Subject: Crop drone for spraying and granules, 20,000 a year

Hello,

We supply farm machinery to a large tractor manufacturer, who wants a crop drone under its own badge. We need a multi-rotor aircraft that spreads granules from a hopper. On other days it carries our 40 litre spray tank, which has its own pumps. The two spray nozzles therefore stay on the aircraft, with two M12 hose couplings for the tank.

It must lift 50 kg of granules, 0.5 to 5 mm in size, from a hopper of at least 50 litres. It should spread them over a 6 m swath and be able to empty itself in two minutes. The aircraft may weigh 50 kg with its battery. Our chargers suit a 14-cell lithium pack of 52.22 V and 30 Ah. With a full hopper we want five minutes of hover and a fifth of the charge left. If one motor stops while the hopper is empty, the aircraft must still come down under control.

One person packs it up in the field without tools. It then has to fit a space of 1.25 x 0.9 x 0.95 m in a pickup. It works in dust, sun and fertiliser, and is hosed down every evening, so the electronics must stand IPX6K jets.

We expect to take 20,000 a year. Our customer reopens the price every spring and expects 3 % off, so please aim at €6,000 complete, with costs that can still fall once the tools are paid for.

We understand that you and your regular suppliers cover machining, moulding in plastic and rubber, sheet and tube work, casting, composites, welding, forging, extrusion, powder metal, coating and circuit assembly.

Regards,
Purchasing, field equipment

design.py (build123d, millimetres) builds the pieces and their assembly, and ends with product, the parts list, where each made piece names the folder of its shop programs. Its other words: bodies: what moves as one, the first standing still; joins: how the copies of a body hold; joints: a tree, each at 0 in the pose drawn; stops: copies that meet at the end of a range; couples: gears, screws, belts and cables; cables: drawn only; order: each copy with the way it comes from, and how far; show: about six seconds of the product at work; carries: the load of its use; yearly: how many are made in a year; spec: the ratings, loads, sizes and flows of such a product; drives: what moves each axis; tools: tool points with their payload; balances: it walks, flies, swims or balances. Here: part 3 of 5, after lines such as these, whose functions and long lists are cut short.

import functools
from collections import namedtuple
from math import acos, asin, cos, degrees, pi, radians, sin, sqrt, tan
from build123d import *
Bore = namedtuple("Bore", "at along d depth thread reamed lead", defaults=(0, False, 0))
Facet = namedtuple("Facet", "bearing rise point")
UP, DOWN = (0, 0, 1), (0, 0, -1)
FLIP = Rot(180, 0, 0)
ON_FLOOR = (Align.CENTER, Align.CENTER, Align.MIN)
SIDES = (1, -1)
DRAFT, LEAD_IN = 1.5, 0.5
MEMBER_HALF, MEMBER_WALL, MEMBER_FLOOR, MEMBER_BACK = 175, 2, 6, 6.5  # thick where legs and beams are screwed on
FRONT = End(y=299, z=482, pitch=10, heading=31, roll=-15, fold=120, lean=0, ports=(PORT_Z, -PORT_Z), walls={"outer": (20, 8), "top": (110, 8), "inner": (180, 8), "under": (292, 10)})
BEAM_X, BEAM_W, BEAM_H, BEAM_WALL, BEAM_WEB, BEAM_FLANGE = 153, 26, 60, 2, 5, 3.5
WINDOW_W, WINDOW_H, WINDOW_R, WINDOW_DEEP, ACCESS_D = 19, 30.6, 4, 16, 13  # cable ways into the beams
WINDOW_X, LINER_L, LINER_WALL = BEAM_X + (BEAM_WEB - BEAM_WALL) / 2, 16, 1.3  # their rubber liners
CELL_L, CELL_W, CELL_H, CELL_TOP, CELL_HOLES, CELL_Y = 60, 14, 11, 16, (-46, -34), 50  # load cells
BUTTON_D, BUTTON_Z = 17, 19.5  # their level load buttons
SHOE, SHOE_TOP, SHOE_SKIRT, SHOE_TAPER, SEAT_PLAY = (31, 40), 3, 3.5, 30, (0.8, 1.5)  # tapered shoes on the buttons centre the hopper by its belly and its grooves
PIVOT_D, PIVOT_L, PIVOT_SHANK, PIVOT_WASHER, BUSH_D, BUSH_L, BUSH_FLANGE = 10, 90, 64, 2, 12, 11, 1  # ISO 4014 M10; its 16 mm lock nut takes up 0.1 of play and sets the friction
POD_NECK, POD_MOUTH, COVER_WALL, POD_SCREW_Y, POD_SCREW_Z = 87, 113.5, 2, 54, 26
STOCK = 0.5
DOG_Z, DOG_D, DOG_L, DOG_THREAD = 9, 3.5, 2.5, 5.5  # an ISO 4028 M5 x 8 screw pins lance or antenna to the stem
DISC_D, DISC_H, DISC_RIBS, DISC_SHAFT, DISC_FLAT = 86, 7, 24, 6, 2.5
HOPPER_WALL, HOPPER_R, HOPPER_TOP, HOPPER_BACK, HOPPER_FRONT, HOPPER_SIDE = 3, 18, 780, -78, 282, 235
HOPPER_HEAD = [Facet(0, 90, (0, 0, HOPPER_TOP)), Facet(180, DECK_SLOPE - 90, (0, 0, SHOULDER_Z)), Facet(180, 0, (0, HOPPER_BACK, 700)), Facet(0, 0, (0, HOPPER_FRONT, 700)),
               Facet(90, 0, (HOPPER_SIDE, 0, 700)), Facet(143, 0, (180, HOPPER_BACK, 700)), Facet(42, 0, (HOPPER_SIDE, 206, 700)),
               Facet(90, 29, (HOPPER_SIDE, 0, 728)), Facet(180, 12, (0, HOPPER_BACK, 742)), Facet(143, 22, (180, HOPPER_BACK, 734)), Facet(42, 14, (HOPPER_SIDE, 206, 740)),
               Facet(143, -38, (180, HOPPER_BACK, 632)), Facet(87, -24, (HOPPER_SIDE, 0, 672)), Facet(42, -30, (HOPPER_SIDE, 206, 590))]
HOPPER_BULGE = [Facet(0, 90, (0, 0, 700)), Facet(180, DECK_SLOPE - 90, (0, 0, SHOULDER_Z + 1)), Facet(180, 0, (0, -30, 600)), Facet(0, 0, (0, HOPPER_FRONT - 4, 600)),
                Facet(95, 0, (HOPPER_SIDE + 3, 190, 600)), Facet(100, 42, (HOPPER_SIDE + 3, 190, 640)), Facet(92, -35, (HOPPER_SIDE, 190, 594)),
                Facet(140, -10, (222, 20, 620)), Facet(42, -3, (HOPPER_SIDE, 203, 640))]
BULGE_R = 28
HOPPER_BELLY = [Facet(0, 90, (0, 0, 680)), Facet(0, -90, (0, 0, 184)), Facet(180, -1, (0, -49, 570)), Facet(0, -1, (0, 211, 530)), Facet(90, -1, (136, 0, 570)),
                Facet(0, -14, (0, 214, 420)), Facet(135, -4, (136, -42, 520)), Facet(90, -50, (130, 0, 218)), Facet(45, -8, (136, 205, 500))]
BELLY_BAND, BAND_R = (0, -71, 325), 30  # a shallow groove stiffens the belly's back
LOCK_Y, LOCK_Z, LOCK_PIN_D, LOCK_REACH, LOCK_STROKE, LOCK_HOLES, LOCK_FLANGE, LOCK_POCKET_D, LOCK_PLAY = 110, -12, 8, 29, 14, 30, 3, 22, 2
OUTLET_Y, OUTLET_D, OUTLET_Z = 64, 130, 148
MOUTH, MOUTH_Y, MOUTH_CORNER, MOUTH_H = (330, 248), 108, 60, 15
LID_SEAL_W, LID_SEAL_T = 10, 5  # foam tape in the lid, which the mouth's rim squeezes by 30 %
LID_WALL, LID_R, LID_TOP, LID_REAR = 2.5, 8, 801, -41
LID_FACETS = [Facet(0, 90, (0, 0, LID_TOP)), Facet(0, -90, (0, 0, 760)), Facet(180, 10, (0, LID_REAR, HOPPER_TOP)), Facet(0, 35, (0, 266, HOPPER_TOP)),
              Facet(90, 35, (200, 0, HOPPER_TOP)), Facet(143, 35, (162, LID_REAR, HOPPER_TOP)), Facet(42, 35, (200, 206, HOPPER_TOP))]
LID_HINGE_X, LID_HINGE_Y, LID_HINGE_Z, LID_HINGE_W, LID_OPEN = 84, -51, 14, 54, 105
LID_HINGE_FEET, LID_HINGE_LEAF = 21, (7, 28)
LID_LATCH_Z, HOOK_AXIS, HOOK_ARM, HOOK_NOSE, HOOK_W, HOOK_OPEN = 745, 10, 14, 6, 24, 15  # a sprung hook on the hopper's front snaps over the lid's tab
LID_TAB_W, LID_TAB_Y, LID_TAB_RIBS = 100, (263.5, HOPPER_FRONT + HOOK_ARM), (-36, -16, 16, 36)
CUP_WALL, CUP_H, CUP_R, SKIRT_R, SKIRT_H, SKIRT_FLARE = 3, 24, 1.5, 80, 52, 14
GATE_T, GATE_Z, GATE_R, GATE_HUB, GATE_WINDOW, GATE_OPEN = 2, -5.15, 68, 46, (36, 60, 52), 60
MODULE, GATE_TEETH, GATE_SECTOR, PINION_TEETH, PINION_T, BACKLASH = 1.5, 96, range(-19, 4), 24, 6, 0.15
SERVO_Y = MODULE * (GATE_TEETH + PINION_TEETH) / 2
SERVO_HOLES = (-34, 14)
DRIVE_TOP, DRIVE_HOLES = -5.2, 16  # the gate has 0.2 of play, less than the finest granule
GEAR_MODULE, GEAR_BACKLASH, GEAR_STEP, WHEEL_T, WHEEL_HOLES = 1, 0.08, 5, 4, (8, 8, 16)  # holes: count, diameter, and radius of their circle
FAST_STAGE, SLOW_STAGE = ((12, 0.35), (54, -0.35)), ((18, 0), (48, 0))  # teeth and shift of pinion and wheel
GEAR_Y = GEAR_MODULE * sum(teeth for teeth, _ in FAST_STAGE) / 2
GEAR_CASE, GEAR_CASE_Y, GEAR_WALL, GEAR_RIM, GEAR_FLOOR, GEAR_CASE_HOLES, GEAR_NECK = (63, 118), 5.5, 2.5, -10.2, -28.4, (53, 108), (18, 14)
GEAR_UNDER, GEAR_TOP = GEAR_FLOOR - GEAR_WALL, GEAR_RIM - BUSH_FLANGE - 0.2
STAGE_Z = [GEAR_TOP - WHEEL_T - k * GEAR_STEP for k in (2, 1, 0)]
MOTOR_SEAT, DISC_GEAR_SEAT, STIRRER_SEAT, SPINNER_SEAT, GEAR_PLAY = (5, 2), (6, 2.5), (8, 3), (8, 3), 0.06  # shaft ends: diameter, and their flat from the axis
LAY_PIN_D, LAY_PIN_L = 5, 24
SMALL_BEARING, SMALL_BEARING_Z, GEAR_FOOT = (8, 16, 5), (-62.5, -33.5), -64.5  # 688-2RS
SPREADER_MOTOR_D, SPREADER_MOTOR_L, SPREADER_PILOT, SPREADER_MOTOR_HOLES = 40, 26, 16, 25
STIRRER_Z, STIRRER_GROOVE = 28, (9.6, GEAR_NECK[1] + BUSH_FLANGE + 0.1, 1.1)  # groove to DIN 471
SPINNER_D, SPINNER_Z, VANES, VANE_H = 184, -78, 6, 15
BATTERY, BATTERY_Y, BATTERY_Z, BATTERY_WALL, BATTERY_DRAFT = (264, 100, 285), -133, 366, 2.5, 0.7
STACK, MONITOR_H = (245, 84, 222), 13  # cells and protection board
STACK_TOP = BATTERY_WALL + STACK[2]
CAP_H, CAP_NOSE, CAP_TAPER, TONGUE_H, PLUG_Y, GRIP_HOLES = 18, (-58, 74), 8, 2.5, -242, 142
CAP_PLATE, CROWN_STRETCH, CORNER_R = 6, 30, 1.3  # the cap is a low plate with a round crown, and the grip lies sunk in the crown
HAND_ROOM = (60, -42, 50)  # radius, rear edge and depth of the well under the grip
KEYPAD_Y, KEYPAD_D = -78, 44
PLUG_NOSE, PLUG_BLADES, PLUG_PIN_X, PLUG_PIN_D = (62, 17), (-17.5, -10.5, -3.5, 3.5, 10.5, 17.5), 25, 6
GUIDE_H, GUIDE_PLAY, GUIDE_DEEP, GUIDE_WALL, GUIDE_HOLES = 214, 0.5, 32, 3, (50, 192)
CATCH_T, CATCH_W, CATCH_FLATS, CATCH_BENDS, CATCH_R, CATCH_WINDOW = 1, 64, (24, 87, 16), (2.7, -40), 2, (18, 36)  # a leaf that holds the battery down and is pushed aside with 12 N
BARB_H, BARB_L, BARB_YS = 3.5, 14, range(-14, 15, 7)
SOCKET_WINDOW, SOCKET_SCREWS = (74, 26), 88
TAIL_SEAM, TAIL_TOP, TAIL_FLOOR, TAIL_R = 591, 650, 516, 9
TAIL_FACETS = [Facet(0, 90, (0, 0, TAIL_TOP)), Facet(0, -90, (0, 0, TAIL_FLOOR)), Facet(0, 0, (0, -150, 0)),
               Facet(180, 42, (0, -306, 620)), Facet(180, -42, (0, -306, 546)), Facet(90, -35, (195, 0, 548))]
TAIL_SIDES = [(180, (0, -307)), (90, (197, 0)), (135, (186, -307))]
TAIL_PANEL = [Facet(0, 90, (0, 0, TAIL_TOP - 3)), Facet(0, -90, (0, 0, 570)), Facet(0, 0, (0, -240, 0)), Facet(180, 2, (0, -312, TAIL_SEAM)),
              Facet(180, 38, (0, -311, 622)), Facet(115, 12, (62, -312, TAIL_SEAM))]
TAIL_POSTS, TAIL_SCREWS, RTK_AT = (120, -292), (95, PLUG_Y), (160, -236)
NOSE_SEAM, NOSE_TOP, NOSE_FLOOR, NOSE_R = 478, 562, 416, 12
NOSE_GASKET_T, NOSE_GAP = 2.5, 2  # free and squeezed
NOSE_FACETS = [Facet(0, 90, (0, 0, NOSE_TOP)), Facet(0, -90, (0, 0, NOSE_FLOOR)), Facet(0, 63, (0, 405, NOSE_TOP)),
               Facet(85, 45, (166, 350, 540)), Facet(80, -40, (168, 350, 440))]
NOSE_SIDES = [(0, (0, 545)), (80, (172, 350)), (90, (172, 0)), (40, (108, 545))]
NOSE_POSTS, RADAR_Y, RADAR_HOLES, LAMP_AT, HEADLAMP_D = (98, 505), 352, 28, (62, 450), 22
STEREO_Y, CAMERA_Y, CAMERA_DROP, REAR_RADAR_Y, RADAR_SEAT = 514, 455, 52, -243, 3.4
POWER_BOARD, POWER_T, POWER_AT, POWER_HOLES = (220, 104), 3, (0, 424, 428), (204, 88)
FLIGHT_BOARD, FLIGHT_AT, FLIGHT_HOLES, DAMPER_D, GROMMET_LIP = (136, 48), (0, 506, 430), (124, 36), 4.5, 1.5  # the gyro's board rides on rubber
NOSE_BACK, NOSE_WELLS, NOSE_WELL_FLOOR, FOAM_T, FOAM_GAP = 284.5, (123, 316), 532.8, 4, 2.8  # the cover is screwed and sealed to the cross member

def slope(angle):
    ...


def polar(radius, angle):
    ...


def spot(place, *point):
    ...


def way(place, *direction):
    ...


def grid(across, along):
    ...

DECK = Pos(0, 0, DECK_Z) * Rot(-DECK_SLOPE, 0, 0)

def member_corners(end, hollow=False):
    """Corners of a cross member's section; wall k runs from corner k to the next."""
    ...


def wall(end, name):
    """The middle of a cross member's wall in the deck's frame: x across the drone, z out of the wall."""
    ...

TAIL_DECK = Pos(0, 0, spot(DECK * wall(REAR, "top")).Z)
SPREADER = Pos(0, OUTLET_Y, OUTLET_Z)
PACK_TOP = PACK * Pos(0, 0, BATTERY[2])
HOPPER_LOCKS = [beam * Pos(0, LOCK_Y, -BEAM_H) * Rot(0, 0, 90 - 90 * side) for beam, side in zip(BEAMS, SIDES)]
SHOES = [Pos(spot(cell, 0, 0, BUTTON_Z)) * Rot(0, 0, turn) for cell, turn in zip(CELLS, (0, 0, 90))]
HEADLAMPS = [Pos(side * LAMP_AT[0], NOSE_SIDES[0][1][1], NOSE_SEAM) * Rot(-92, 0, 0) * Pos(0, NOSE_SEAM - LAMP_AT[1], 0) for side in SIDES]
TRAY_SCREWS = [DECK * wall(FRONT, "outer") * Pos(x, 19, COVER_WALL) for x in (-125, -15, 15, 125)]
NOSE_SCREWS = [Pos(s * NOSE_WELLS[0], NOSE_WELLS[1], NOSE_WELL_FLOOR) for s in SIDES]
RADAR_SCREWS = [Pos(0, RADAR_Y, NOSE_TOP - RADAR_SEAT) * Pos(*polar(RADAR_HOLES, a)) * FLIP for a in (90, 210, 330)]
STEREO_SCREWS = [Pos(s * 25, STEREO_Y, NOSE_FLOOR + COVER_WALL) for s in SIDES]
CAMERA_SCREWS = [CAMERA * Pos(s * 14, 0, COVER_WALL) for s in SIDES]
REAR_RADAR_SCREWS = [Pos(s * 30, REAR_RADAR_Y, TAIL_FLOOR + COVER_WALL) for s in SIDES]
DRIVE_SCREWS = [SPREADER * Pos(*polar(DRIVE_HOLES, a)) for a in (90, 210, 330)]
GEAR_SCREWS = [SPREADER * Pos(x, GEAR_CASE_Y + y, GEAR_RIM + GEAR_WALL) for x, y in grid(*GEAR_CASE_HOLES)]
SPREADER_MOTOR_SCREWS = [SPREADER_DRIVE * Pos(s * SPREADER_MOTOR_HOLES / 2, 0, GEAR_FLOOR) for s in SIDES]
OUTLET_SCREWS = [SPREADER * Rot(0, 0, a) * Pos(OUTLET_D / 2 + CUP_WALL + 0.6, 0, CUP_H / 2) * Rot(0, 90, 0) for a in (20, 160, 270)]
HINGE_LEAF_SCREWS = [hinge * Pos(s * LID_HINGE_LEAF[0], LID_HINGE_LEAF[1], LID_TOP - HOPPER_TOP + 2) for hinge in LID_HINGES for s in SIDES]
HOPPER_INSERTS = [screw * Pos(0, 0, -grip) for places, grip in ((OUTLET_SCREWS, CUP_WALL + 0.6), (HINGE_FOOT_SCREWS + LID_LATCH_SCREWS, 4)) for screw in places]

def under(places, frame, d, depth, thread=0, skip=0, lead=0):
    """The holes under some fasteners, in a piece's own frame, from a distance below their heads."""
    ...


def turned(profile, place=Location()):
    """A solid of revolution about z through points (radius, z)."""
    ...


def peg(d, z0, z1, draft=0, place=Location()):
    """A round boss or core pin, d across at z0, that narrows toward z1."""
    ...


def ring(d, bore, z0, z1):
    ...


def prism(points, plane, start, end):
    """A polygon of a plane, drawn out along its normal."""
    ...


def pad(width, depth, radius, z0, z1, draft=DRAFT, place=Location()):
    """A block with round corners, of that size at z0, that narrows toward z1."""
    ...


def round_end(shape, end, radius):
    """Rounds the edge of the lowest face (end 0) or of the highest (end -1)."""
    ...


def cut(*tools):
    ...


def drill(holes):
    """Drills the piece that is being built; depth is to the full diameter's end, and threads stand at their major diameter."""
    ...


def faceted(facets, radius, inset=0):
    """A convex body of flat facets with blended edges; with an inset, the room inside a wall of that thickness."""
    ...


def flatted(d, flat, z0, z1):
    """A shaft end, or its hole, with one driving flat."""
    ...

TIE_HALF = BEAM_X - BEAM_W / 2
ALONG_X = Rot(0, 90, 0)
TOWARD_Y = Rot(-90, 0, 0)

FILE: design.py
# Hopper and lid
def hopper_body(inset, mouth=MOUTH_H, outlet=OUTLET_Z + CUP_WALL / 2):
    with BuildPart() as body:
        add(faceted(HOPPER_HEAD, HOPPER_R, inset))
        add(faceted(HOPPER_BULGE, BULGE_R, inset))
        fillet(body.edges(Select.NEW), 6 + inset)
        with BuildSketch(Plane.YZ) as grooves:  # they are ribs too, which carry the shoes' load into the walls
            for shoe, width, play in zip(SHOES[1:], SHOE[::-1], SEAT_PLAY):
                _, seat_y, seat_z = spot(shoe, 0, 0, SHOE_TOP)
                half = width / 2 - (SHOE_TOP + SHOE_SKIRT) * slope(SHOE_TAPER) + play + inset * slope(45 - SHOE_TAPER / 2)
                Polygon(*[(seat_y + s * (half + drop * slope(SHOE_TAPER)), seat_z + inset - drop) for s in SIDES for drop in (18, 0)[::s]], align=None)
                fillet([v for v in grooves.vertices() if abs(v.Y - seat_z - inset) < 0.1], 1.5 + inset)
        extrude(amount=300, both=True, mode=Mode.SUBTRACT)
        if inset:  # the blown skin is round behind the grooves' lips
            fillet(body.edges(Select.NEW), 2)
        belly = faceted(HOPPER_BELLY, HOPPER_R, inset) - peg(2 * (BAND_R + inset), -200, 200, place=Pos(BELLY_BAND) * ALONG_X)
        for joined in (belly, peg(OUTLET_D - 2 * inset, outlet, 220, place=Pos(0, OUTLET_Y)),
                       pad(MOUTH[0] - 2 * inset, MOUTH[1] - 2 * inset, MOUTH_CORNER - inset, HOPPER_TOP - 20, HOPPER_TOP + mouth, 0, Pos(0, MOUTH_Y))):
            add(joined)
            fillet(body.edges(Select.NEW), 3 + inset)
        pocket = round_end(peg(LOCK_POCKET_D + 2 * inset * slope(42), -inset, 15, -6), 0, 3 + inset)
        for lock in HOPPER_LOCKS:
            cut(pocket.moved(lock * Pos(-LOCK_REACH - 3, 0, LOCK_Z + (LOCK_POCKET_D - LOCK_PIN_D) / 2 - LOCK_PLAY) * ALONG_X))
            fillet(body.edges(Select.NEW), 7 - inset)
    return body.part


HOPPER_HOLES = under(HOPPER_INSERTS, Location(), 6, 5)


def make_hopper_insert():
    """Pressed in from inside, so that the screw draws its flange against the wall"""
    with BuildPart() as insert:
        add([ring(6.08, 4, -3.3, 0), ring(11, 4, -6.5, -3.3)])
    return insert.part


def shoe_cores():
    return [peg(BUTTON_D, -SHOE_SKIRT, 0, 0.6), *[pad(24, 12, 4, -SHOE_SKIRT, 0, 25, Pos(0, s * 11)) - peg(BUTTON_D + 4, -SHOE_SKIRT, 0, -3) for s in SIDES]]


def make_hopper_shoe():
    with BuildPart() as shoe:
        add(pad(*SHOE, 7, -SHOE_SKIRT, SHOE_TOP, SHOE_TAPER))
        add(pad(SHOE[0] - 1, SHOE[1] - 1, 6.5, -SHOE_SKIRT, SHOE_TOP), mode=Mode.INTERSECT)  # blunt rim
        cut(*shoe_cores())
    return shoe.part


def make_hopper():
    with BuildPart() as hopper:
        add(hopper_body(0))
        cut(hopper_body(HOPPER_WALL, MOUTH_H + 1, OUTLET_Z - 1))
        drill(HOPPER_HOLES)
    return hopper.part


def lid_pilots():
    return [peg(2.8, LID_TOP + 1, LID_TOP - 8, 0.6, Pos(screw.position.X, screw.position.Y)) for screw in HINGE_LEAF_SCREWS]


def make_lid():
    with BuildPart() as lid:
        add(faceted(LID_FACETS, LID_R))
        cut(faceted(LID_FACETS, LID_R, LID_WALL))
        split(bisect_by=Plane.XY.offset(HOPPER_TOP))
        root, tip = LID_TAB_Y
        add(pad(LID_TAB_W, 2 * (tip - root), 12, HOPPER_TOP, HOPPER_TOP + LID_WALL, 5, Pos(0, root)) - faceted(LID_FACETS, LID_R, LID_WALL / 2))
        gusset = prism([(root - 14, HOPPER_TOP), (tip, HOPPER_TOP), (tip - 3, HOPPER_TOP + 4), (root - 14, LID_TOP - 3)], Plane.YZ, -LID_TAB_W, LID_TAB_W) - faceted(LID_FACETS, LID_R, LID_WALL / 2)
        add([gusset & pad(2, 100, 0, HOPPER_TOP + 1, LID_TOP, 1, Pos(x, root)) for x in LID_TAB_RIBS])
        centre = Pos(0, MOUTH_Y)
        add(turned([(58, LID_TOP - 1), (64, LID_TOP - 1), (62.5, LID_TOP + 1.5), (59.5, LID_TOP + 1.5)], centre))  # stiffening beads
        add([pad(length, 5, 0, LID_TOP - 1, LID_TOP + 1.2, 25, centre * Rot(0, 0, half + a) * Pos(61 + length / 2, 0)) for half in (0, 180) for a, length in ((0, 98), (35, 105), (90, 50), (145, 105))])
        add([peg(7, LID_TOP - 1.5, LID_TOP - 8, 2, Pos(screw.position.X, screw.position.Y)) for screw in HINGE_LEAF_SCREWS])
        cut(*lid_pilots())
    return lid.part


def make_lid_seal():
    with BuildPart() as seal:
        with BuildSketch(Plane.XY.offset(LID_TOP - LID_WALL)):
            with Locations((0, MOUTH_Y)):
                for grown, mode in ((LID_SEAL_W - HOPPER_WALL, Mode.ADD), (-LID_SEAL_W - HOPPER_WALL, Mode.SUBTRACT)):
                    RectangleRounded(MOUTH[0] + grown, MOUTH[1] + grown, MOUTH_CORNER + grown / 2, mode=mode)
        extrude(amount=-LID_SEAL_T)
    return seal.part


HOOK_PIVOT = Pos(0, HOOK_AXIS) * Rot(0, -90, 0)


def make_lid_latch():
    with BuildPart() as base:
        add(pad(LID_HINGE_W, 34, 4, 0, 4, 0, Pos(0, 0, -9) * TOWARD_Y))
        for side in SIDES:
            near, far = side * (HOOK_W / 2 + 0.2), side * (HOOK_W / 2 + 3)
            add([prism([(1, -5), (HOOK_AXIS, -5), (HOOK_AXIS, 5), (1, 5)], Plane.YZ, near, far), peg(10, -near, -far, place=HOOK_PIVOT)])
        add(peg(4, -HOOK_W / 2 - 1, HOOK_W / 2 + 1, place=HOOK_PIVOT))
        cut(*[peg(4.5, 0, 4, place=Pos(s * LID_HINGE_FEET, 0) * TOWARD_Y) for s in SIDES])
    return base.part


def make_lid_latch_hook():
    """The closing lid pushes it aside by its ramp; a thumb on the paddle opens it."""
    catch, back, half = HOPPER_TOP + LID_WALL + 0.2 - LID_LATCH_Z, HOOK_ARM + 4, HOOK_W / 2
    with BuildPart() as hook:
        add(peg(10, -half, half, place=HOOK_PIVOT))
        add(prism([(HOOK_AXIS - 2, 0), (HOOK_AXIS + 4, 0), (back, 18), (back, catch + 14), (back - 2, catch + 14), (HOOK_ARM - HOOK_NOSE, catch + 1), (HOOK_ARM - HOOK_NOSE, catch),
                   (HOOK_ARM, catch), (HOOK_ARM, 20)], Plane.YZ, -half, half))
        pressed = prism([(4, -24), (7, -24), (HOOK_AXIS + 3, -2), (HOOK_AXIS - 3, -2), (4, -18)], Plane.YZ, -half, half)
        add(pressed.rotate(Axis((0, HOOK_AXIS, 0), (1, 0, 0)), HOOK_OPEN))
        cut(peg(4.1, -half, half, place=HOOK_PIVOT))
    return hook.part


LOCK_AXIS = Pos(0, 0, LOCK_Z) * ALONG_X
LOCK_COLLAR = (-9, -5)


def make_hopper_lock():
    """z = 0 is the beam's underside, x points outward."""
    with BuildPart() as body:
        add([pad(BEAM_W - 6, LOCK_HOLES + 12, 4, -LOCK_FLANGE, 0, 0), pad(BEAM_W, 16, 2, LOCK_Z - 8, 0, 0)])
        cut(peg(LOCK_PIN_D + 0.1, -BEAM_W, BEAM_W, place=LOCK_AXIS), peg(12.2, LOCK_COLLAR[0], LOCK_COLLAR[1] + LOCK_STROKE, place=LOCK_AXIS))
        cut(*[peg(4.5, -LOCK_FLANGE, 0, place=Pos(0, s * LOCK_HOLES / 2)) for s in SIDES])
    return body.part


def make_hopper_lock_pin():
    pin, knob = LOCK_PIN_D / 2, BEAM_W / 2 + 1
    with BuildPart() as plunger:
        add(turned([(0, -LOCK_REACH), (pin - 1, -LOCK_REACH), (pin, 1 - LOCK_REACH), (pin, knob), (6, knob), (6, knob + 8), (11, knob + 12), (11, knob + 15), (9, knob + 17), (0, knob + 17)], LOCK_AXIS))
        add(peg(12, *LOCK_COLLAR, place=LOCK_AXIS))
    return plunger.part


LID_AXIS = Pos(0, 0, LID_HINGE_Z) * ALONG_X


def make_lid_hinge_foot():
    with BuildPart() as foot:
        add(pad(LID_HINGE_W, 16, 4, 0, 4, 0))
        for side in SIDES:
            add([pad(4, 12, 0, 4, LID_HINGE_Z, 0, Pos(side * 14.2, 0)), peg(12, side * 12.2, side * 16.2, place=LID_AXIS)])
        add(peg(5, -13, 13, place=LID_AXIS))
        add(pad(32.4, 5, 0, 0, LID_HINGE_Z - 1, 0, Pos(0, -10.3)))  # the open lid's stop
        cut(pad(24.4, 30, 0, -9, LID_TOP - HOPPER_TOP + 2 - LID_HINGE_Z, 0, Pos(0, 0, LID_HINGE_Z) * Rot(LID_OPEN, 0, 0) * Pos(0, 11)) - peg(13, -13, 13, place=LID_AXIS))
        cut(*[peg(4.5, 0, 4, place=Pos(s * LID_HINGE_FEET, 0)) for s in SIDES])
    return foot.part


def make_lid_hinge_leaf():
    top = LID_TOP - HOPPER_TOP
    with BuildPart() as leaf:
        add([peg(12, -12, 12, place=LID_AXIS), pad(24, 6, 0, LID_HINGE_Z, top + 1, 0, Pos(0, 2)), pad(24, 36, 2, top, top + 2, 0, Pos(0, 17))])
        cut(peg(5.05, -13, 13, place=LID_AXIS), *[peg(3.8, top - 1, top + 3, place=Pos(s * LID_HINGE_LEAF[0], LID_HINGE_LEAF[1])) for s in SIDES])
    return leaf.part


# Spreader
def tooth_outline(teeth, numbers, first=0, module=MODULE, shift=0, backlash=BACKLASH):
    """Points round involute teeth of 20 degrees, six to a flank; tooth 0 points along the angle first."""
    pitch, thickness = module * teeth / 2, module * (pi / 2 + 2 * shift * slope(20)) - backlash
    base, points = pitch * cos(radians(20)), []
    involute = lambda r: tan(acos(min(base / r, 1))) - acos(min(base / r, 1))
    radii = [pitch + module * (shift + step) for step in (-1.25, -0.7, -0.3, 0.1, 0.55, 1)]
    flank = [(r, degrees(thickness / (2 * pitch) + involute(pitch) - involute(r))) for r in radii]
    for k in numbers:
        points += [polar(r, first + k * 360 / teeth - side * half) for side in SIDES for r, half in flank[::side]]
    return points


def window_outline(middle):
    inner, outer, span = GATE_WINDOW
    return [polar(inner, middle - span / 2), polar(outer, middle - span / 2), polar(outer + 2, middle), polar(outer, middle + span / 2), polar(inner, middle + span / 2)]


def windows(middle):
    with BuildSketch() as pair:
        for half in (0, 180):
            Polygon(*window_outline(middle + half), align=None)
        fillet(pair.vertices(), 3)
    return pair.sketch


CUP_HOLES = under(OUTLET_SCREWS, SPREADER, 4.5, 5)
DRIVE_LEAD = (30, 84)


def skirt(inset):
    with BuildPart() as body:
        with BuildSketch() as plan:
            Circle(SKIRT_R - inset)
            with Locations((0, SERVO_Y - 16)):
                RectangleRounded(88 - 2 * inset, 84 - 2 * inset, 16 - inset)
            fillet([v for v in plan.vertices() if 50 < v.Y < SKIRT_R], 20 + inset)
        extrude(amount=-SKIRT_H - inset, taper=-SKIRT_FLARE)
        split(bisect_by=Plane.XY.offset(-inset), keep=Keep.BOTTOM)
    return round_end(body.part.solid(), -1, CUP_R + CUP_WALL - inset)


def drive_screw_holes():
    return [peg(3.5, 1, DRIVE_TOP, 0.6, SPREADER.inverse() * screw) for screw in DRIVE_SCREWS]

def make_spreader_housing(drilled=True):
    seat = OUTLET_D / 2 + 0.4
    with BuildPart() as housing:
        add(skirt(0))
        cut(skirt(CUP_WALL))
        add(turned([(seat, -1), (seat + CUP_WALL + 0.4, -1), (seat + CUP_WALL - 0.1, CUP_H), (seat + 0.4, CUP_H)]))
        fillet(housing.edges(Select.NEW), CUP_R)
        add(ring(GATE_HUB, GATE_HUB - 5, DRIVE_TOP, -CUP_WALL))
        add([peg(7, -CUP_WALL, DRIVE_TOP, 2, SPREADER.inverse() * screw) for screw in DRIVE_SCREWS])
        cut(*drive_screw_holes())
        for x in SERVO_HOLES:
            add(peg(6.4, 0, 8, 1, Pos(x, SERVO_Y)))
            cut(peg(2.3, 8, -0.5, 0.5, Pos(x, SERVO_Y)))
        cut(peg(GEAR_NECK[0] + 1.2, -4, 1), peg(14, -4, 1, place=Pos(0, SERVO_Y)), peg(7, -4, 1, place=Pos(*DRIVE_LEAD)))
        extrude(windows(0), -CUP_WALL, mode=Mode.SUBTRACT)
        drill(CUP_HOLES * drilled)
    return housing.part


def gate_blank():
    with BuildSketch() as blank:
        Circle(GATE_R)
        Polygon((0, 0), *tooth_outline(GATE_TEETH, GATE_SECTOR, 90), align=None)
    return blank.face()


def make_gate():
    with BuildPart() as gate:
        with BuildSketch():
            add(gate_blank())
            Circle(GATE_HUB / 2 + 0.2, mode=Mode.SUBTRACT)
            add(windows(-GATE_OPEN), mode=Mode.SUBTRACT)
        extrude(amount=GATE_T)
    return gate.part


def make_gate_pinion():
    with BuildPart() as pinion:
        with BuildSketch():
            Polygon(*tooth_outline(PINION_TEETH, range(PINION_TEETH), 180 / PINION_TEETH - 90), align=None)
        extrude(amount=PINION_T)
        cut(flatted(DISC_SHAFT, DISC_FLAT, 0, PINION_T), turned([(5.5, PINION_T), (5.7, 3), (13.3, 3), (13.5, PINION_T)]))
    return pinion.part


def make_gate_servo():
    middle = sum(SERVO_HOLES) / 2
    with BuildPart() as servo:
        add([pad(40, 20, 2, 0.5, 33, 0, Pos(middle, 0)), pad(56, 18, 2, 8, 10, 0, Pos(middle, 0))])
        cut(peg(8.2, 0, 12), *[peg(3.2, 7, 11, place=Pos(x, 0)) for x in SERVO_HOLES])
    return servo.part


def make_servo_output():
    """z = 0 is the pinion's underside."""
    with BuildPart() as shaft:
        add([flatted(DISC_SHAFT - 0.1, DISC_FLAT - 0.05, 0.2, PINION_T), peg(8, PINION_T, PINION_T + 15.3)])
        cut(peg(3, 0, 9))
    return shaft.part


def make_spreader_motor():
    with BuildPart() as motor:
        add([round_end(peg(SPREADER_MOTOR_D, GEAR_UNDER, GEAR_UNDER - SPREADER_MOTOR_L), 0, 2), peg(SPREADER_PILOT - 0.05, GEAR_UNDER, GEAR_UNDER + 2)])
        cut(peg(MOTOR_SEAT[0] + 0.1, GEAR_FLOOR, GEAR_UNDER - SPREADER_MOTOR_L + 2))
        cut(*[peg(3, GEAR_UNDER, GEAR_UNDER - 7, place=Pos(s * SPREADER_MOTOR_HOLES / 2, 0)) for s in SIDES])
    return motor.part


def make_spreader_motor_shaft():
    with BuildPart() as shaft:
        add([peg(MOTOR_SEAT[0], GEAR_UNDER - SPREADER_MOTOR_L + 2.2, STAGE_Z[0] - 0.5), flatted(*MOTOR_SEAT, GEAR_FLOOR, STAGE_Z[1])])
        chamfer(shaft.faces().sort_by(Axis.Z)[-1].edges(), 0.3)
    return shaft.part


def toothing(stage, wheel):
    """A pinion has a tooth along y, and a wheel a gap."""
    teeth, shift = stage[wheel]
    tip = GEAR_MODULE * (teeth / 2 + shift + 1)
    with BuildSketch() as outline:
        with BuildLine():
            for k in range(teeth):
                points = tooth_outline(teeth, (k, k + 1), 90 + wheel * 180 / teeth, GEAR_MODULE, shift, GEAR_BACKLASH)
                Spline(*points[:6])
                RadiusArc(*points[5:7], -tip)
                Spline(*points[6:12])
                SagittaArc(*points[11:13], 0.15 * GEAR_MODULE)
        make_face()
    return outline.face()


def gear_holes(seat, lightened=True):
    """The bore, which sits on a flatted shaft with retaining compound or runs on the lay pin, and a wheel's lightening holes."""
    bore = flatted(seat[0] + GEAR_PLAY, seat[1] + GEAR_PLAY / 2, -30, 40) if seat else peg(LAY_PIN_D + 0.1, -30, 40)
    count, d, radius = WHEEL_HOLES
    return [bore, *(peg(d, -30, 40, place=Pos(*polar(radius, 360 / count * k))) for k in range(count * lightened))]


# Each gear's toothings as (stage, 1 for its wheel and 0 for its pinion, height), and its bore
SLOW_PINION, SLOW_WHEEL = (SLOW_STAGE, 0, WHEEL_T + GEAR_STEP), (SLOW_STAGE, 1, WHEEL_T)
GEARS = {"motor pinion": ([(FAST_STAGE, 0, GEAR_STEP)], MOTOR_SEAT), "spinner gear": ([(FAST_STAGE, 1, WHEEL_T), SLOW_PINION], DISC_GEAR_SEAT),
         "lay gear": ([SLOW_WHEEL, SLOW_PINION], None), "stirrer wheel": ([SLOW_WHEEL], STIRRER_SEAT)}


def make_gear(name):
    steps, seat = GEARS[name]
    with BuildPart() as gear:
        for stage, wheel, height in steps:
            extrude(toothing(stage, wheel), height, dir=UP)
        cut(*gear_holes(seat, steps[0][1]))
    return gear.part


GEAR_CASE_DRILLED = [*under(GEAR_SCREWS, SPREADER, 3, 9, 7.5, GEAR_WALL), *under(SPREADER_MOTOR_SCREWS, SPREADER, 3.4, GEAR_WALL + 1)]
GEAR_COVER_DRILLED = [*under(GEAR_SCREWS, SPREADER, 3.4, GEAR_WALL + 1), *under(DRIVE_SCREWS, SPREADER, 3, 8, 6.5, -DRIVE_TOP),
                      Bore((0, 0, GEAR_NECK[1]), DOWN, BUSH_D, GEAR_NECK[1] - GEAR_RIM + 3, reamed=True, lead=LEAD_IN),
                      Bore((0, GEAR_Y, GEAR_RIM - BUSH_FLANGE), UP, LAY_PIN_D + 0.03, 8, reamed=True, lead=0.3)]


def gear_case_rooms():
    """The gears' room, the bearings' seat and the motor's, with stock for boring."""
    with BuildPart() as room:
        with BuildSketch(Pos(0, GEAR_CASE_Y, GEAR_RIM)) as plan:
            Rectangle(*(size - 2 * GEAR_WALL for size in GEAR_CASE))
            with Locations(*grid(*GEAR_CASE)):
                RectangleRounded(17, 17, 3.5, mode=Mode.SUBTRACT)
            fillet([v for v in plan.vertices() if max(abs(v.X) - GEAR_CASE[0] / 2, abs(v.Y) - GEAR_CASE[1] / 2) > -GEAR_WALL - 0.1], 2.2)
        extrude(amount=GEAR_FLOOR - GEAR_RIM, taper=DRAFT)
        fillet(room.faces().sort_by(Axis.Z)[0].edges(), 1.2)
        cut(peg(9, STAGE_Z[1] - 0.2, GEAR_UNDER, -2, Pos(0, GEAR_Y)))
        fillet(room.edges(Select.NEW), 1.2)
    seat = peg(SMALL_BEARING[1] - 0.6, GEAR_FLOOR + 1, SMALL_BEARING_Z[0] + STOCK, 1)
    return [room.part, seat, peg(13, GEAR_FLOOR, GEAR_FOOT, 0.7), peg(SPREADER_PILOT - 0.6, GEAR_FLOOR + 1, GEAR_UNDER, 2, Pos(0, -GEAR_Y))]


def cast_gear_case():
    with BuildPart() as case:
        add(round_end(pad(*GEAR_CASE, 5, GEAR_RIM, GEAR_UNDER, place=Pos(0, GEAR_CASE_Y)), 0, 3))
        add(peg(SMALL_BEARING[1] + 5, GEAR_FOOT, GEAR_FLOOR, -1))
        fillet(case.edges(Select.NEW), 1.5)
        cut(*gear_case_rooms())
    return case.part


def make_gear_case():
    seat = SMALL_BEARING[1] + 0.03
    with BuildPart() as case:
        add(cast_gear_case())
        cut(peg(seat, GEAR_RIM, SMALL_BEARING_Z[0]), peg(SPREADER_PILOT, GEAR_RIM, GEAR_UNDER, place=Pos(0, -GEAR_Y)), peg(LAY_PIN_D - 0.02, GEAR_RIM, GEAR_UNDER, place=Pos(0, GEAR_Y)))
        drill(GEAR_CASE_DRILLED)
    return case.part


def cast_gear_cover():
    """The gate runs on its round land, and its neck carries the stirrer's bushes."""
    with BuildPart() as cover:
        add([pad(*GEAR_CASE, 5, GEAR_RIM, GEAR_RIM + GEAR_WALL, place=Pos(0, GEAR_CASE_Y)), peg(GATE_HUB + 8, DRIVE_TOP, GEAR_RIM, -5)])
        add(peg(GEAR_NECK[0], GEAR_NECK[1], GEAR_RIM, -1))
        fillet(cover.edges(Select.NEW).sort_by(Axis.Z)[-1], 1.5)
        add(peg(10, GEAR_RIM, GEAR_RIM - BUSH_FLANGE, 5, Pos(0, GEAR_Y)))
        cut(peg(BUSH_D - 0.6, GEAR_RIM, GEAR_NECK[1], 1))
    return cover.part


def make_gear_cover():
    with BuildPart() as cover:
        add(cast_gear_cover())
        drill(GEAR_COVER_DRILLED)
    return cover.part


# Each shaft's steps from its lower end up, as (diameter, from, to), and its flats as (distance from the axis, from, to)
SPINNER_JOURNAL, STIRRER_D, SHAFT_CHAMFER = SMALL_BEARING[0] + 0.006, PIVOT_D, 0.3  # the journals are 8 k5
SPINNER_STEPS = [(SPINNER_SEAT[0] - 0.1, SPINNER_Z + 3, GEAR_FOOT - 0.5), (SPINNER_JOURNAL, GEAR_FOOT, SMALL_BEARING_Z[0] + SMALL_BEARING[2]),
                 (10, SMALL_BEARING_Z[0] + SMALL_BEARING[2], SMALL_BEARING_Z[1]), (SPINNER_JOURNAL, SMALL_BEARING_Z[1], STAGE_Z[0]), (DISC_GEAR_SEAT[0], STAGE_Z[0], STAGE_Z[2] - 1.2)]
SPINNER_FLATS = [(SPINNER_SEAT[1] - 0.05, SPINNER_Z + 12.5, SPINNER_Z), (DISC_GEAR_SEAT[1], STAGE_Z[0], GEAR_TOP)]
SPINNER_SHAFT_HOLES = [Bore((0, 0, SPINNER_Z + 3), UP, 3, 10, 8.5)]
STIRRER_STEPS = [(STIRRER_SEAT[0], STAGE_Z[2], GEAR_TOP), (STIRRER_D, GEAR_TOP, STIRRER_Z + 6)]
STIRRER_FLATS = [(STIRRER_SEAT[1], GEAR_TOP, STAGE_Z[1])]
STIRRER_HOLES = [Bore((STIRRER_D / 2, 0, STIRRER_Z), (-1, 0, 0), 5, STIRRER_D + 1)]


def stepped_shaft(steps, flats):
    with BuildPart() as shaft:
        add(turned([(0, steps[0][1]), *((d / 2, z) for d, *ends in steps for z in ends), (0, steps[-1][2])]))
        ends = shaft.faces().sort_by(Axis.Z)
        chamfer(ends[0].edges() + ends[-1].edges(), SHAFT_CHAMFER)
        cut(*[pad(10, 20, 0, z0, z1, 0, Pos(flat + 5, 0)) for flat, z0, z1 in flats])
    return shaft.part


def make_spreader_shaft():
    with BuildPart() as shaft:
        add(stepped_shaft(SPINNER_STEPS, SPINNER_FLATS))
        drill(SPINNER_SHAFT_HOLES)
    return shaft.part


def make_stirrer_shaft():
    groove, z, width = STIRRER_GROOVE
    with BuildPart() as shaft:
        add(stepped_shaft(STIRRER_STEPS, STIRRER_FLATS))
        cut(ring(BUSH_D, groove, z, z + width))
        drill(STIRRER_HOLES)
    return shaft.part


def make_spinner():
    with BuildPart() as disc:
        add([peg(SPINNER_D, 0, 3, 2), peg(15, 0, 12, 1)])
        add([pad(62, 2.4, 0, 3, 3 + VANE_H, 1, Rot(0, 0, k * 360 / VANES) * Pos(SPINNER_D / 2 - 33, 0)) for k in range(VANES)])
        cut(flatted(*SPINNER_SEAT, 3, 13), peg(3.4, 0, 3))
    return disc.part


# Battery and its bay
def pack_body(inset, z0, z1):
    """The case's outline between two heights, narrowing downward from its rim."""
    less = 2 * (inset + (BATTERY[2] - z1) * slope(BATTERY_DRAFT))
    return round_end(pad(BATTERY[0] - less, BATTERY[1] - less, 12 - less / 2, z1, z0, BATTERY_DRAFT), 0, CORNER_R + BATTERY_WALL - inset)


def cap_block(inset, z0, z1):
    """The cap's outline, with its round nose, between two heights."""
    with BuildPart() as block:
        with BuildSketch(Plane.XY.offset(z0)) as plan:
            RectangleRounded(BATTERY[0] - 2 * inset, BATTERY[1] - 2 * inset, 12 - inset)
            with Locations((0, CAP_NOSE[0])):
                Circle(CAP_NOSE[1] - inset)
            fillet([v for v in plan.vertices() if abs(v.Y + BATTERY[1] / 2 - inset) < 0.01 and abs(v.X) < 100], 8 + inset)
        extrude(amount=z1 - z0, taper=CAP_TAPER)
    return block.part


def pack_tongue(play):
    """The step that locates the cap for welding; under the cap's nose it is the floor"""
    return cap_block(BATTERY_WALL / 2 - play, 0, TONGUE_H + play)


def plug_window():
    return pad(PLUG_NOSE[0] + 0.1, PLUG_NOSE[1] + 0.1, 3, BATTERY[2], BATTERY[2] + TONGUE_H, -1, Pos(0, PLUG_Y - BATTERY_Y))


def make_battery_case():
    side, rim = -BATTERY[0] / 2, BATTERY[2]
    with BuildPart() as case:
        add([pack_body(0, 0, rim), pack_tongue(0).moved(Pos(0, 0, rim))])
        ramp = prism([(side + 1, rim), (side - BARB_H, rim), (side - BARB_H + 0.1, rim - 2), (side + 1, rim - BARB_L)], Plane.XZ, -CATCH_W, CATCH_W)
        add([ramp & pad(3 * BARB_H, 2, 0, rim, rim - BARB_L, 1, Pos(side, y)) for y in BARB_YS])
        cut(pack_body(BATTERY_WALL, BATTERY_WALL, rim + TONGUE_H + 1), plug_window())
    return case.part


def make_cell_stack():
    width, depth, height = STACK
    with BuildPart() as stack:
        with Locations((0, 0, BATTERY_WALL)):
            Box(width - 6, depth - 6, height - 4, align=ON_FLOOR)
            with GridLocations(width / 14, 0, 14, 1):
                Box(width / 14 - 0.8, depth, height, align=ON_FLOOR)
    return stack.part


def make_battery_monitor():
    with BuildPart() as monitor:
        add(pad(200, 76, 4, STACK_TOP, STACK_TOP + MONITOR_H, 0))
    return monitor.part


def hand_room(grown):
    radius, rear, deep = HAND_ROOM
    with BuildPart() as well:
        with BuildSketch(Plane.XY.offset(CAP_H + 1)) as plan:
            with Locations((0, CAP_NOSE[0] + CROWN_STRETCH)):
                Circle(radius + grown)
            split(bisect_by=Plane.ZX.offset(rear - grown))
            fillet(plan.vertices().group_by(Axis.Y)[0], 10 + grown)
        extrude(amount=CAP_PLATE - deep - grown - CAP_H - 1, taper=DRAFT)
    return round_end(well.part.solid(), 0, 4 + grown)


def cap_body(inset):
    """Plate and crown, less the grip's channel; inset, the room inside."""
    width, radius = 2 * (CAP_NOSE[1] - 1 - inset), CORNER_R + BATTERY_WALL - inset
    with BuildPart() as body:
        with BuildSketch(Pos(0, CAP_NOSE[0] + CROWN_STRETCH / 2)):
            SlotCenterToCenter(CROWN_STRETCH, width, rotation=90)
        extrude(amount=CAP_H - inset, taper=CAP_TAPER)
        fillet(body.faces().sort_by(Axis.Z)[-1].edges(), radius)
        add(round_end(cap_block(inset, -bool(inset), CAP_PLATE - inset).solid(), -1, radius))
        cut(round_end(pad(2 * BATTERY[0], 24 + 2 * inset, 0, CAP_PLATE - inset, CAP_H + 1, -5), 0, CORNER_R + inset))
    return body.part


def cap_pilots():
    """For the grip's screws and the keypad's lead."""
    return [peg(2.85, CAP_PLATE + 1, CAP_PLATE - 14, 0.6, Pos(s * GRIP_HOLES / 2, 0)) for s in SIDES] + [peg(8, CAP_H + 1, CAP_H - BATTERY_WALL, 2, Pos(0, KEYPAD_Y))]


def cap_room():
    """The hollow round the hand's well."""
    with BuildPart() as room:
        add(cap_body(BATTERY_WALL))
        cut(hand_room(BATTERY_WALL))
        fillet([edge for edge in room.edges(Select.NEW) if edge.center().Z > 1], BATTERY_WALL / 2)
    return room.part


def make_battery_cap():
    with BuildPart() as cap:
        add(cap_body(0))
        cut(cap_room(), pack_tongue(0.1))
        add(hand_room(BATTERY_WALL) & pad(*BATTERY[:2], 0, CAP_PLATE - 1, -HAND_ROOM[2], 0))
        cut(hand_room(0))
        add([peg(8, CAP_PLATE - 1, CAP_PLATE - 14, 1, Pos(s * GRIP_HOLES / 2, 0)) for s in SIDES])
        bead = KEYPAD_D / 2 + 0.5
        add(turned([(bead, CAP_H), (bead + 3, CAP_H), (bead + 2.3, CAP_H + 1.2), (bead + 0.7, CAP_H + 1.2)], Pos(0, KEYPAD_Y)))
        cut(*cap_pilots())
    return cap.part


def make_battery_keypad():
    """The power button and four charge lamps under one sealed foil."""
    with BuildPart() as keypad:
        add([peg(KEYPAD_D, 0, 0.8), peg(16, 0.8, 1.6, 45, Pos(0, -6)), *[peg(3.5, 0.8, 1.2, 30, Pos(x, 10)) for x in range(-12, 13, 8)]])
    return keypad.part


def grip_body(inset):
    with BuildPart() as body:
        add(pad(GRIP_HOLES + 22 - 2 * inset, 22 - 2 * inset, 9 - inset, 11, inset))
        fillet(body.faces().sort_by(Axis.Z)[0].edges(), 6 - inset)
    return body.part


def grip_holes():
    return [peg(3.9, 0, 4, -1, Pos(s * GRIP_HOLES / 2, 0)) for s in SIDES]


def make_battery_grip():
    with BuildPart() as grip:
        add(grip_body(0))
        cut(grip_body(3), *grip_holes())
    return grip.part


def make_battery_plug():
    """The live half, whose contacts lie deep in their slots; its shoulder is trapped between the nose's floor and the cap. z = 0 is the rear cross member's top."""
    face, rim = 3.5, PACK_TOP.position.Z - TAIL_DECK.position.Z
    with BuildPart() as plug:
        add([pad(*PLUG_NOSE, 3, face, rim + TONGUE_H, 0), pad(PLUG_NOSE[0] + 3, PLUG_NOSE[1] + 4, 4, rim + TONGUE_H, rim + CAP_H - BATTERY_WALL, 0, Pos(0, 1))])
        for x in PLUG_BLADES:
            cut(pad(2.2, 13, 0, face, 18, 0, Pos(x, 0)), pad(4.2, 15, 0, face, face + 2, 30, Pos(x, 0)))
        for side in SIDES:
            cut(peg(PLUG_PIN_D + 0.2, face, 23.3, place=Pos(side * PLUG_PIN_X, 0)), peg(PLUG_PIN_D + 3, face, face + 3, 30, Pos(side * PLUG_PIN_X, 0)))
    return plug.part


def make_battery_socket():
    """Its tapered pins find the plug from 3 mm aside before the blades arrive."""
    with BuildPart() as socket:
        add([pad(SOCKET_SCREWS + 12, 30, 4, 0, 3, 0), pad(SOCKET_WINDOW[0] - 1, SOCKET_WINDOW[1] - 1, WINDOW_R, -22, 0, 0)])
        add([pad(2, 12, 0, 3, 17, 0, Pos(x, 0)) for x in PLUG_BLADES])
        add([turned([(0, 3), (PLUG_PIN_D / 2, 3), (PLUG_PIN_D / 2, 18.5), (0.7, 23), (0, 23)], Pos(s * PLUG_PIN_X, 0)) for s in SIDES])
        cut(*[peg(3.9, -1, 4, place=Pos(s * SOCKET_SCREWS / 2, 0)) for s in SIDES])
    return socket.part


CATCH_FROM = GUIDE_HOLES[1] - 10
CATCH_WINDOW_X = BATTERY[2] + 0.1 - CATCH_WINDOW[0] / 2


def make_battery_catch():
    """In the guide's frame."""
    points, heading = [Vector(CATCH_FROM, 0, GUIDE_WALL + CATCH_T / 2)], 0
    for length, bend in zip(CATCH_FLATS, (0, *CATCH_BENDS)):
        heading += bend
        points.append(points[-1] + Vector(length, 0, 0).rotate(Axis.Y, -heading))
    with BuildPart() as catch:
        with BuildLine() as path:
            FilletPolyline(*points, radius=CATCH_R + CATCH_T / 2)
        with BuildSketch(Plane(points[0], x_dir=(0, 1, 0), z_dir=(1, 0, 0))):
            Rectangle(CATCH_W, CATCH_T)
        sweep(path=path.wire())
        fillet(catch.faces().sort_by(Axis.X)[-1].edges().sort_by(SortBy.LENGTH)[:2], 8)
        cut(pad(*CATCH_WINDOW, 1.5, 0, 12, 0, Pos(CATCH_WINDOW_X, 0)), *[peg(5.5, 0, 6, place=Pos(GUIDE_HOLES[1], s * GUIDE_HOLES[0] / 2)) for s in SIDES])
    return catch.part


def make_battery_guide():
    """A tapered channel with a ledge and two ribs, which centres the plug over its socket: x up from the battery's underside, z toward the battery."""
    lean = slope(BATTERY_DRAFT)
    half_width, half_depth = (size / 2 - BATTERY[2] * lean + GUIDE_PLAY for size in BATTERY[:2])
    rib_face = Plane((0, 0, TIE_HALF - half_width), z_dir=(lean, 0, 1))
    with BuildPart() as guide:
        for z0, z1, ends, more, radius, mode in ((0, GUIDE_DEEP, (-4, GUIDE_H), 3.6, 5.4, Mode.ADD), (GUIDE_DEEP, GUIDE_WALL, (-0.37, GUIDE_H + 20), 0.2, 2.4, Mode.SUBTRACT)):
            with BuildSketch(Plane.XY.offset(z0)) as outline:
                Polygon(*[(x, -s * (half_depth + x * lean + more)) for s in SIDES for x in ends[::s]], align=None)
                fillet(outline.vertices(), radius)
            block = extrude(amount=z1 - z0, taper=1, mode=Mode.PRIVATE).solid()
            add(block if mode is Mode.ADD else round_end(block, 0, CORNER_R), mode=mode)
        add([pad(GUIDE_H - 4, 2.2, 0, GUIDE_WALL, 14, 1, Pos(GUIDE_H / 2 - 3, s * (BATTERY[1] / 2 - 16))).split(rib_face, Keep.BOTTOM) for s in SIDES])
        cut(*[peg(5.5, -1, 4, place=Pos(GUIDE_HOLES[1], s * GUIDE_HOLES[0] / 2)) for s in SIDES])
        cut(*[pad(56, 56, 10, GUIDE_WALL, -1, 3, Pos(x, 0)) for x in (45, 117)])
    return guide.part


# Tail and nose covers; half is 1 for the upper and -1 for the lower one
def cover_body(facets, sides, seam, radius, half, inset):
    walls = [Facet(bearing, 2 * half, (*point, seam)) for bearing, point in sides]
    return faceted([f for f in facets if f.rise * half >= 0] + walls + [Facet(0, -90 * half, (0, 0, seam - half * (radius + 10)))], radius, inset)


def seam_wells(posts, seam, inset):
    return [peg(7.5 + 2 * inset, seam - COVER_WALL + inset, seam - 90, -0.7, Pos(s * posts[0], posts[1])) for s in SIDES]


def seam_holes(posts, seam):
    return [peg(3.2, seam, seam - COVER_WALL - 1, -1, Pos(s * posts[0], posts[1])) for s in SIDES]


def seam_posts(posts, seam, body):
    """Adds the bosses that the lower cover is screwed to."""
    for side in SIDES:
        at = Pos(side * posts[0], posts[1])
        add(peg(5.8, seam, seam + 80, -0.6, at) & body)
        cut(peg(2.3, seam, seam + 14, 0.5, at))


def tail_body(half, inset):
    with BuildPart() as body:
        add(cover_body(TAIL_FACETS, TAIL_SIDES, TAIL_SEAM, TAIL_R, half, inset))
        if half > 0:
            add(faceted(TAIL_PANEL, 5, inset))
            fillet(body.edges(Select.NEW), COVER_WALL / 2 + inset)
        else:
            cut(*seam_wells(TAIL_POSTS, TAIL_SEAM, inset))
            if inset == COVER_WALL:
                fillet(body.edges(Select.NEW), COVER_WALL / 2)
    return body.part


def tail_notches(half):
    """Open toward the battery, and round each arm and its latch."""
    rim, far = TAIL_SEAM - half * 30, TAIL_SEAM + half * 130
    notches = [prism([(-199, rim), (-190, far), (-100, far), (-100, rim)], Plane.YZ, -260, 260)]
    for side in SIDES:
        notches.append(pad(80, 180, 4, rim, TAIL_SEAM + half * 41 + 3, 3, Pos(side * 223, -200)))
        notches.append(pad(100, 100, 4, rim, TAIL_SEAM + half * 18, 3, Pos(side * 212, -300)))
    return notches


def tail_openings(half):
    if half > 0:
        holes = [(s * RTK_AT[0], RTK_AT[1], 10.4) for s in SIDES] + [(s * TAIL_SCREWS[0], TAIL_SCREWS[1], 4.2) for s in SIDES]
        return [pad(70, 24, 4, TAIL_TOP + 1, TAIL_TOP - 3, 3, Pos(0, PLUG_Y)), *[peg(d, TAIL_TOP + 1, TAIL_TOP - 9, 0.8, Pos(x, y)) for x, y, d in holes]]
    holes = [(screw.position.X, 3.5) for screw in REAR_RADAR_SCREWS] + [(0, 8)]
    return [*[pad(98, 130, 10, TAIL_FLOOR - 1, TAIL_FLOOR + 30, 3, Pos(s * 133, -213)) for s in SIDES], *[peg(d, TAIL_FLOOR - 1, TAIL_FLOOR + 3, 1, Pos(x, REAR_RADAR_Y)) for x, d in holes]]


def tail_cover(half):
    with BuildPart() as cover:
        add(tail_body(half, 0))
        cut(tail_body(half, COVER_WALL))
        split(bisect_by=Plane.XY.offset(TAIL_SEAM), keep=Keep.TOP if half > 0 else Keep.BOTTOM)
        if half > 0:
            seam_posts(TAIL_POSTS, TAIL_SEAM, tail_body(half, COVER_WALL / 2))
            add([peg(8.5, TAIL_TOP - 1, TAIL_DECK.position.Z, 2, Pos(s * TAIL_SCREWS[0], TAIL_SCREWS[1])) for s in SIDES])
        else:
            cut(*seam_holes(TAIL_POSTS, TAIL_SEAM))
        for tool in tail_notches(half) + tail_openings(half):
            cut(tool)
    return cover.part


def make_upper_tail_cover():
    return tail_cover(1)


def make_lower_tail_cover():
    return tail_cover(-1)


def nose_body(half, inset, wells=True):
    back = Facet(180, 2, (0, NOSE_BACK, NOSE_WELL_FLOOR)) if half > 0 else Facet(180, -FRONT.pitch, tuple(spot(DECK * wall(FRONT, "outer"))))
    with BuildPart() as body:
        add(cover_body(NOSE_FACETS + [back], NOSE_SIDES, NOSE_SEAM, NOSE_R, half, inset))
        if half < 0 and wells:
            cut(*seam_wells(NOSE_POSTS, NOSE_SEAM, inset))
    return body.part


def member_block(grown):
    """The front cross member's outside, grown all round."""
    with BuildPart() as block:
        with BuildSketch(Plane(DECK * Plane.YZ.location)) as section:
            Polygon(*member_corners(FRONT), align=None)
            offset(amount=grown, kind=Kind.INTERSECTION)
            fillet(section.vertices(), 4 + grown)
        extrude(amount=MEMBER_HALF, both=True)
    return block.part


def nose_wells():
    return [turned([(0, -6), (1.8, -6), (2.15, 0), (4, 0), (4.6, 32), (0, 32)], screw) for screw in NOSE_SCREWS]


def nose_openings(half):
    screws, leads = (RADAR_SCREWS, [RADAR_Y]) if half > 0 else (STEREO_SCREWS + CAMERA_SCREWS, [STEREO_Y, CAMERA_Y])
    skin = NOSE_TOP if half > 0 else NOSE_FLOOR
    holes = [(screw.position.X, screw.position.Y, 3.5) for screw in screws] + [(0, y, 8) for y in leads]
    return [peg(d, skin + half, skin - 4 * half, 1, Pos(x, y)) for x, y, d in holes]


def make_nose_cover():
    with BuildPart() as cover:
        add(nose_body(1, 0))
        cut(nose_body(1, COVER_WALL))
        split(bisect_by=Plane.XY.offset(NOSE_SEAM + NOSE_GAP))
        cut(member_block(FOAM_GAP))
        add([peg(12, -5, NOSE_TOP - NOSE_WELL_FLOOR - 1, -1, screw) - member_block(0) for screw in NOSE_SCREWS])
        seam_posts(NOSE_POSTS, NOSE_SEAM, nose_body(1, COVER_WALL / 2))
        add(peg(100, NOSE_TOP - COVER_WALL, NOSE_TOP - RADAR_SEAT, 72, Pos(0, RADAR_Y - 3)))
        cut(*nose_wells(), *nose_openings(1))
    return cover.part


def make_nose_foam():
    """Foam tape under the cover's edge, wherever that meets the cross member"""
    with BuildPart() as foam:
        add(nose_body(1, -1))
        cut(nose_body(1, COVER_WALL + 1), member_block(0))
        add(member_block(FOAM_T), mode=Mode.INTERSECT)
        split(bisect_by=Plane.XY.offset(NOSE_SEAM + NOSE_GASKET_T))
    return foam.part


def make_nose_gasket():
    """It lies between the rims of tray and cover, and its lip hangs inside the tray; z = 0 is the seam"""
    def layer(height):
        return pad(2 * MEMBER_HALF, 220, 0, NOSE_SEAM, NOSE_SEAM + height, DRAFT, Pos(0, back + 110))

    _, y, z = spot(DECK * wall(FRONT, "outer"))
    back = y + (z - NOSE_SEAM) * slope(FRONT.pitch)
    with BuildPart() as gasket:
        with Locations((0, 0, -NOSE_SEAM)):
            add([nose_body(1, 0) & layer(NOSE_GASKET_T), nose_body(-1, COVER_WALL) & layer(-2.5)])
            cut(nose_body(-1, COVER_WALL + 1.5, wells=False))
    return gasket.part


TRAY_HOLES = under([screw * Pos(0, 0, -COVER_WALL) * FLIP for screw in TRAY_SCREWS], Location(), 3.9, 3) + under(HEADLAMPS, Location(), HEADLAMP_D, 3)


def make_nose_tray(drilled=True):
    with BuildPart() as tray:
        add(nose_body(-1, 0))
        cut(nose_body(-1, COVER_WALL))
        split(bisect_by=Plane.XY.offset(NOSE_SEAM), keep=Keep.BOTTOM)
        for (_, middle, z), holes in ((POWER_AT, POWER_HOLES), (spot(Pos(FLIGHT_AT), 0, 0, -GROMMET_LIP), FLIGHT_HOLES)):
            add([peg(5.8, z, NOSE_FLOOR + 1, -0.6, Pos(x, middle + y)) for x, y in grid(*holes)])
            cut(*[peg(2.3, z, z - 9.5, 0.5, Pos(x, middle + y)) for x, y in grid(*holes)])
        cut(*nose_openings(-1), *seam_holes(NOSE_POSTS, NOSE_SEAM))
        drill(TRAY_HOLES * drilled)
    return tray.part


# Sensors and other bought units; z = 0 is the face that each is mounted by
def make_load_cell(place):
    """Its swivel button stands level."""
    with BuildPart() as cell:
        add([peg(CELL_W - 2, CELL_H, BUTTON_Z - 2), peg(BUTTON_D, -4.5, 0, place=Plane((0, 0, BUTTON_Z), z_dir=way(place.inverse())).location)])
        add(pad(CELL_L, CELL_W, 0, 0, CELL_H, 0, Pos(7 - CELL_L / 2, 0)))
        cut(pad(36, CELL_W, 0, 0, 1.5, 0, Pos(-10, 0)), pad(16, 5.5, 2.7, -8, 8, 0, Pos(-17, 0, 6.2) * TOWARD_Y), *[peg(4.4, 0, CELL_H, place=Pos(x, 0)) for x in CELL_HOLES])
    return cell.part


def make_radar():
    with BuildPart() as radar:
        add(turned([(0, 0), (36, 0), (36, 14), (42, 18), (41, 112), (0, 112)]))
        fillet(radar.edges().sort_by(Axis.Z)[-1], 12)
        cut(*[peg(3, 0, 8, place=Pos(*polar(RADAR_HOLES, a))) for a in (90, 210, 330)])
    return radar.part


def make_rear_radar():
    with BuildPart() as radar:
        add(pad(92, 58, 10, 0, -22, 10))
        cut(*[peg(3, 0, -8, place=Pos(screw.position.X, 0)) for screw in REAR_RADAR_SCREWS])
    return radar.part


def make_stereo_camera():
    with BuildPart() as camera:
        add([pad(140, 26, 6, 0, -24, 3), *[peg(16, 10, 16, 10, Pos(s * 52, 0, -12) * TOWARD_Y) for s in SIDES]])
        cut(*[peg(3, 0, -8, place=Pos(screw.position.X, 0)) for screw in STEREO_SCREWS])
    return camera.part


CAMERA_AXIS = Pos(0, 0, -CAMERA_DROP) * ALONG_X


def make_camera_yoke():
    with BuildPart() as yoke:
        add(pad(56, 26, 4, 0, -10, 0))
        for side in SIDES:
            add([pad(8, 16, 0, -10, -CAMERA_DROP, 0, Pos(side * 22.2, 0)), peg(24, side * 18.2, side * 28, place=CAMERA_AXIS)])
        cut(peg(6.1, -24, 24, place=CAMERA_AXIS), *[peg(3, 0, -8, place=Pos(screw.position.X, 0)) for screw in CAMERA_SCREWS])
    return yoke.part


def make_camera_head():
    with BuildPart() as head:
        add([peg(36, -18, 18, place=CAMERA_AXIS), peg(6, -23.8, 23.8, place=CAMERA_AXIS), peg(22, 0, 26, 3, Pos(0, 0, -CAMERA_DROP) * TOWARD_Y)])
    return head.part


def make_headlamp():
    with BuildPart() as lamp:
        add([peg(HEADLAMP_D - 0.2, -14, 0), peg(HEADLAMP_D + 8, 0, 4, 20)])
    return lamp.part


def make_rtk_antenna():
    with BuildPart() as antenna:
        add(turned([(0, -8), (5, -8), (5, 0), (21, 0), (17, 8), (16, 42), (0, 42)]))
        fillet(antenna.edges().sort_by(Axis.Z)[-1], 4)
    return antenna.part


def make_module():
    with BuildPart() as module:
        add([pad(102, 20, 4, 0, 3, 0), pad(80, 46, 4, 0, 14, 0), *[pad(2, 40, 0, 14, 18, 0, Pos(x, 0)) for x in range(-32, 33, 8)]])
        cut(*[peg(3.9, 0, 3, place=Pos(s * 46, 0)) for s in SIDES])
    return module.part


def make_bulkhead_fitting():
    """A hose coupling or a round plug, with an M12 shank."""
    with BuildPart() as fitting:
        with BuildSketch():
            RegularPolygon(8.5, 6, major_radius=False)
        extrude(amount=5)
        add([peg(12, -7, 0), peg(15, 5, 24)])
    return fitting.part


def make_grommet(hole, bore, panel, ways=(0,), brim=GROMMET_LIP):
    """A push-in grommet: a flange outside, and a tapered lip that springs out behind the panel."""
    flange, lip, tip = hole / 2 + 1.5, hole / 2 + 0.8, -panel - GROMMET_LIP
    with BuildPart() as grommet:
        add(turned([(0, brim), (flange - 0.7, brim), (flange, 0), (hole / 2, 0), (hole / 2, -panel), (lip, -panel), (hole / 2 - 0.2, tip), (0, tip)]))
        for y in ways:
            cut(peg(bore, tip, GROMMET_LIP, place=Pos(0, y)))
    return grommet.part


def make_push_plug(hole, length, grip, bore=0):
    with BuildPart() as plug:
        add([peg(hole + grip, -length, 0), peg(hole + 2, 0, 1, 20)])
        chamfer(plug.edges().sort_by(Axis.Z)[0], LEAD_IN)
        if bore:
            cut(peg(bore, -length, 1))
    return plug.part


def liner_body(inset):
    return pad(WINDOW_W + 0.5 - 2 * inset, WINDOW_H + 0.5 - 2 * inset, WINDOW_R + 0.25 - inset, 0, LINER_L, 0.6)


def make_duct_liner():
    with BuildPart() as liner:
        add(liner_body(0))
        cut(liner_body(LINER_WALL))
    return liner.part


# Standard fasteners
def hexagon(across, z0, z1):
    return prism([polar(across / sqrt(3), 60 * k) for k in range(6)], Plane.XY, z0, z1)


def make_cap_screw(d, length):
    head, key = {3: (5.5, 2.5), 4: (7, 3), 5: (8.5, 4), 6: (10, 5)}[d]
    with BuildPart() as screw:
        add(turned([(0, -length), (0.38 * d, -length), (d / 2, 0.12 * d - length), (d / 2, 0), (head / 2, 0), (head / 2, d), (0, d)]))
        cut(hexagon(key, 0.45 * d, d))
    return screw.part


def make_button_screw(d, length):
    head, key = {3: (5.7, 2), 4: (7.6, 2.5), 5: (9.5, 3), 8: (14, 5)}[d]
    with BuildPart() as screw:
        add(turned([(0, -length), (d / 2 - 0.5, -length), (d / 2, 0.5 - length), (d / 2, 0), (head / 2, 0), (0.47 * head, 0.2 * d), (0.25 * head, 0.55 * d), (0, 0.55 * d)]))
        cut(hexagon(key, 0.15 * d, d))
    return screw.part


def make_tapping_screw(d, length):
    with BuildPart() as screw:
        add(turned([(0, -length), (0.1 * d, -length), (d / 2, 0.8 * d - length), (d / 2, 0), (0.95 * d, 0), (0.95 * d, 0.48 * d), (0.62 * d, 0.8 * d), (0, 0.8 * d)]))
        for turn in (0, 90):
            cut(pad(d, 0.25 * d, 0, 0.38 * d, d, 0, Rot(0, 0, turn)))
    return screw.part

def make_dog_screw():
    with BuildPart() as screw:
        add([peg(5, -DOG_THREAD, 0), peg(DOG_D, -DOG_THREAD - DOG_L, 0)])
        cut(hexagon(2.5, -2.5, 0))
    return screw.part
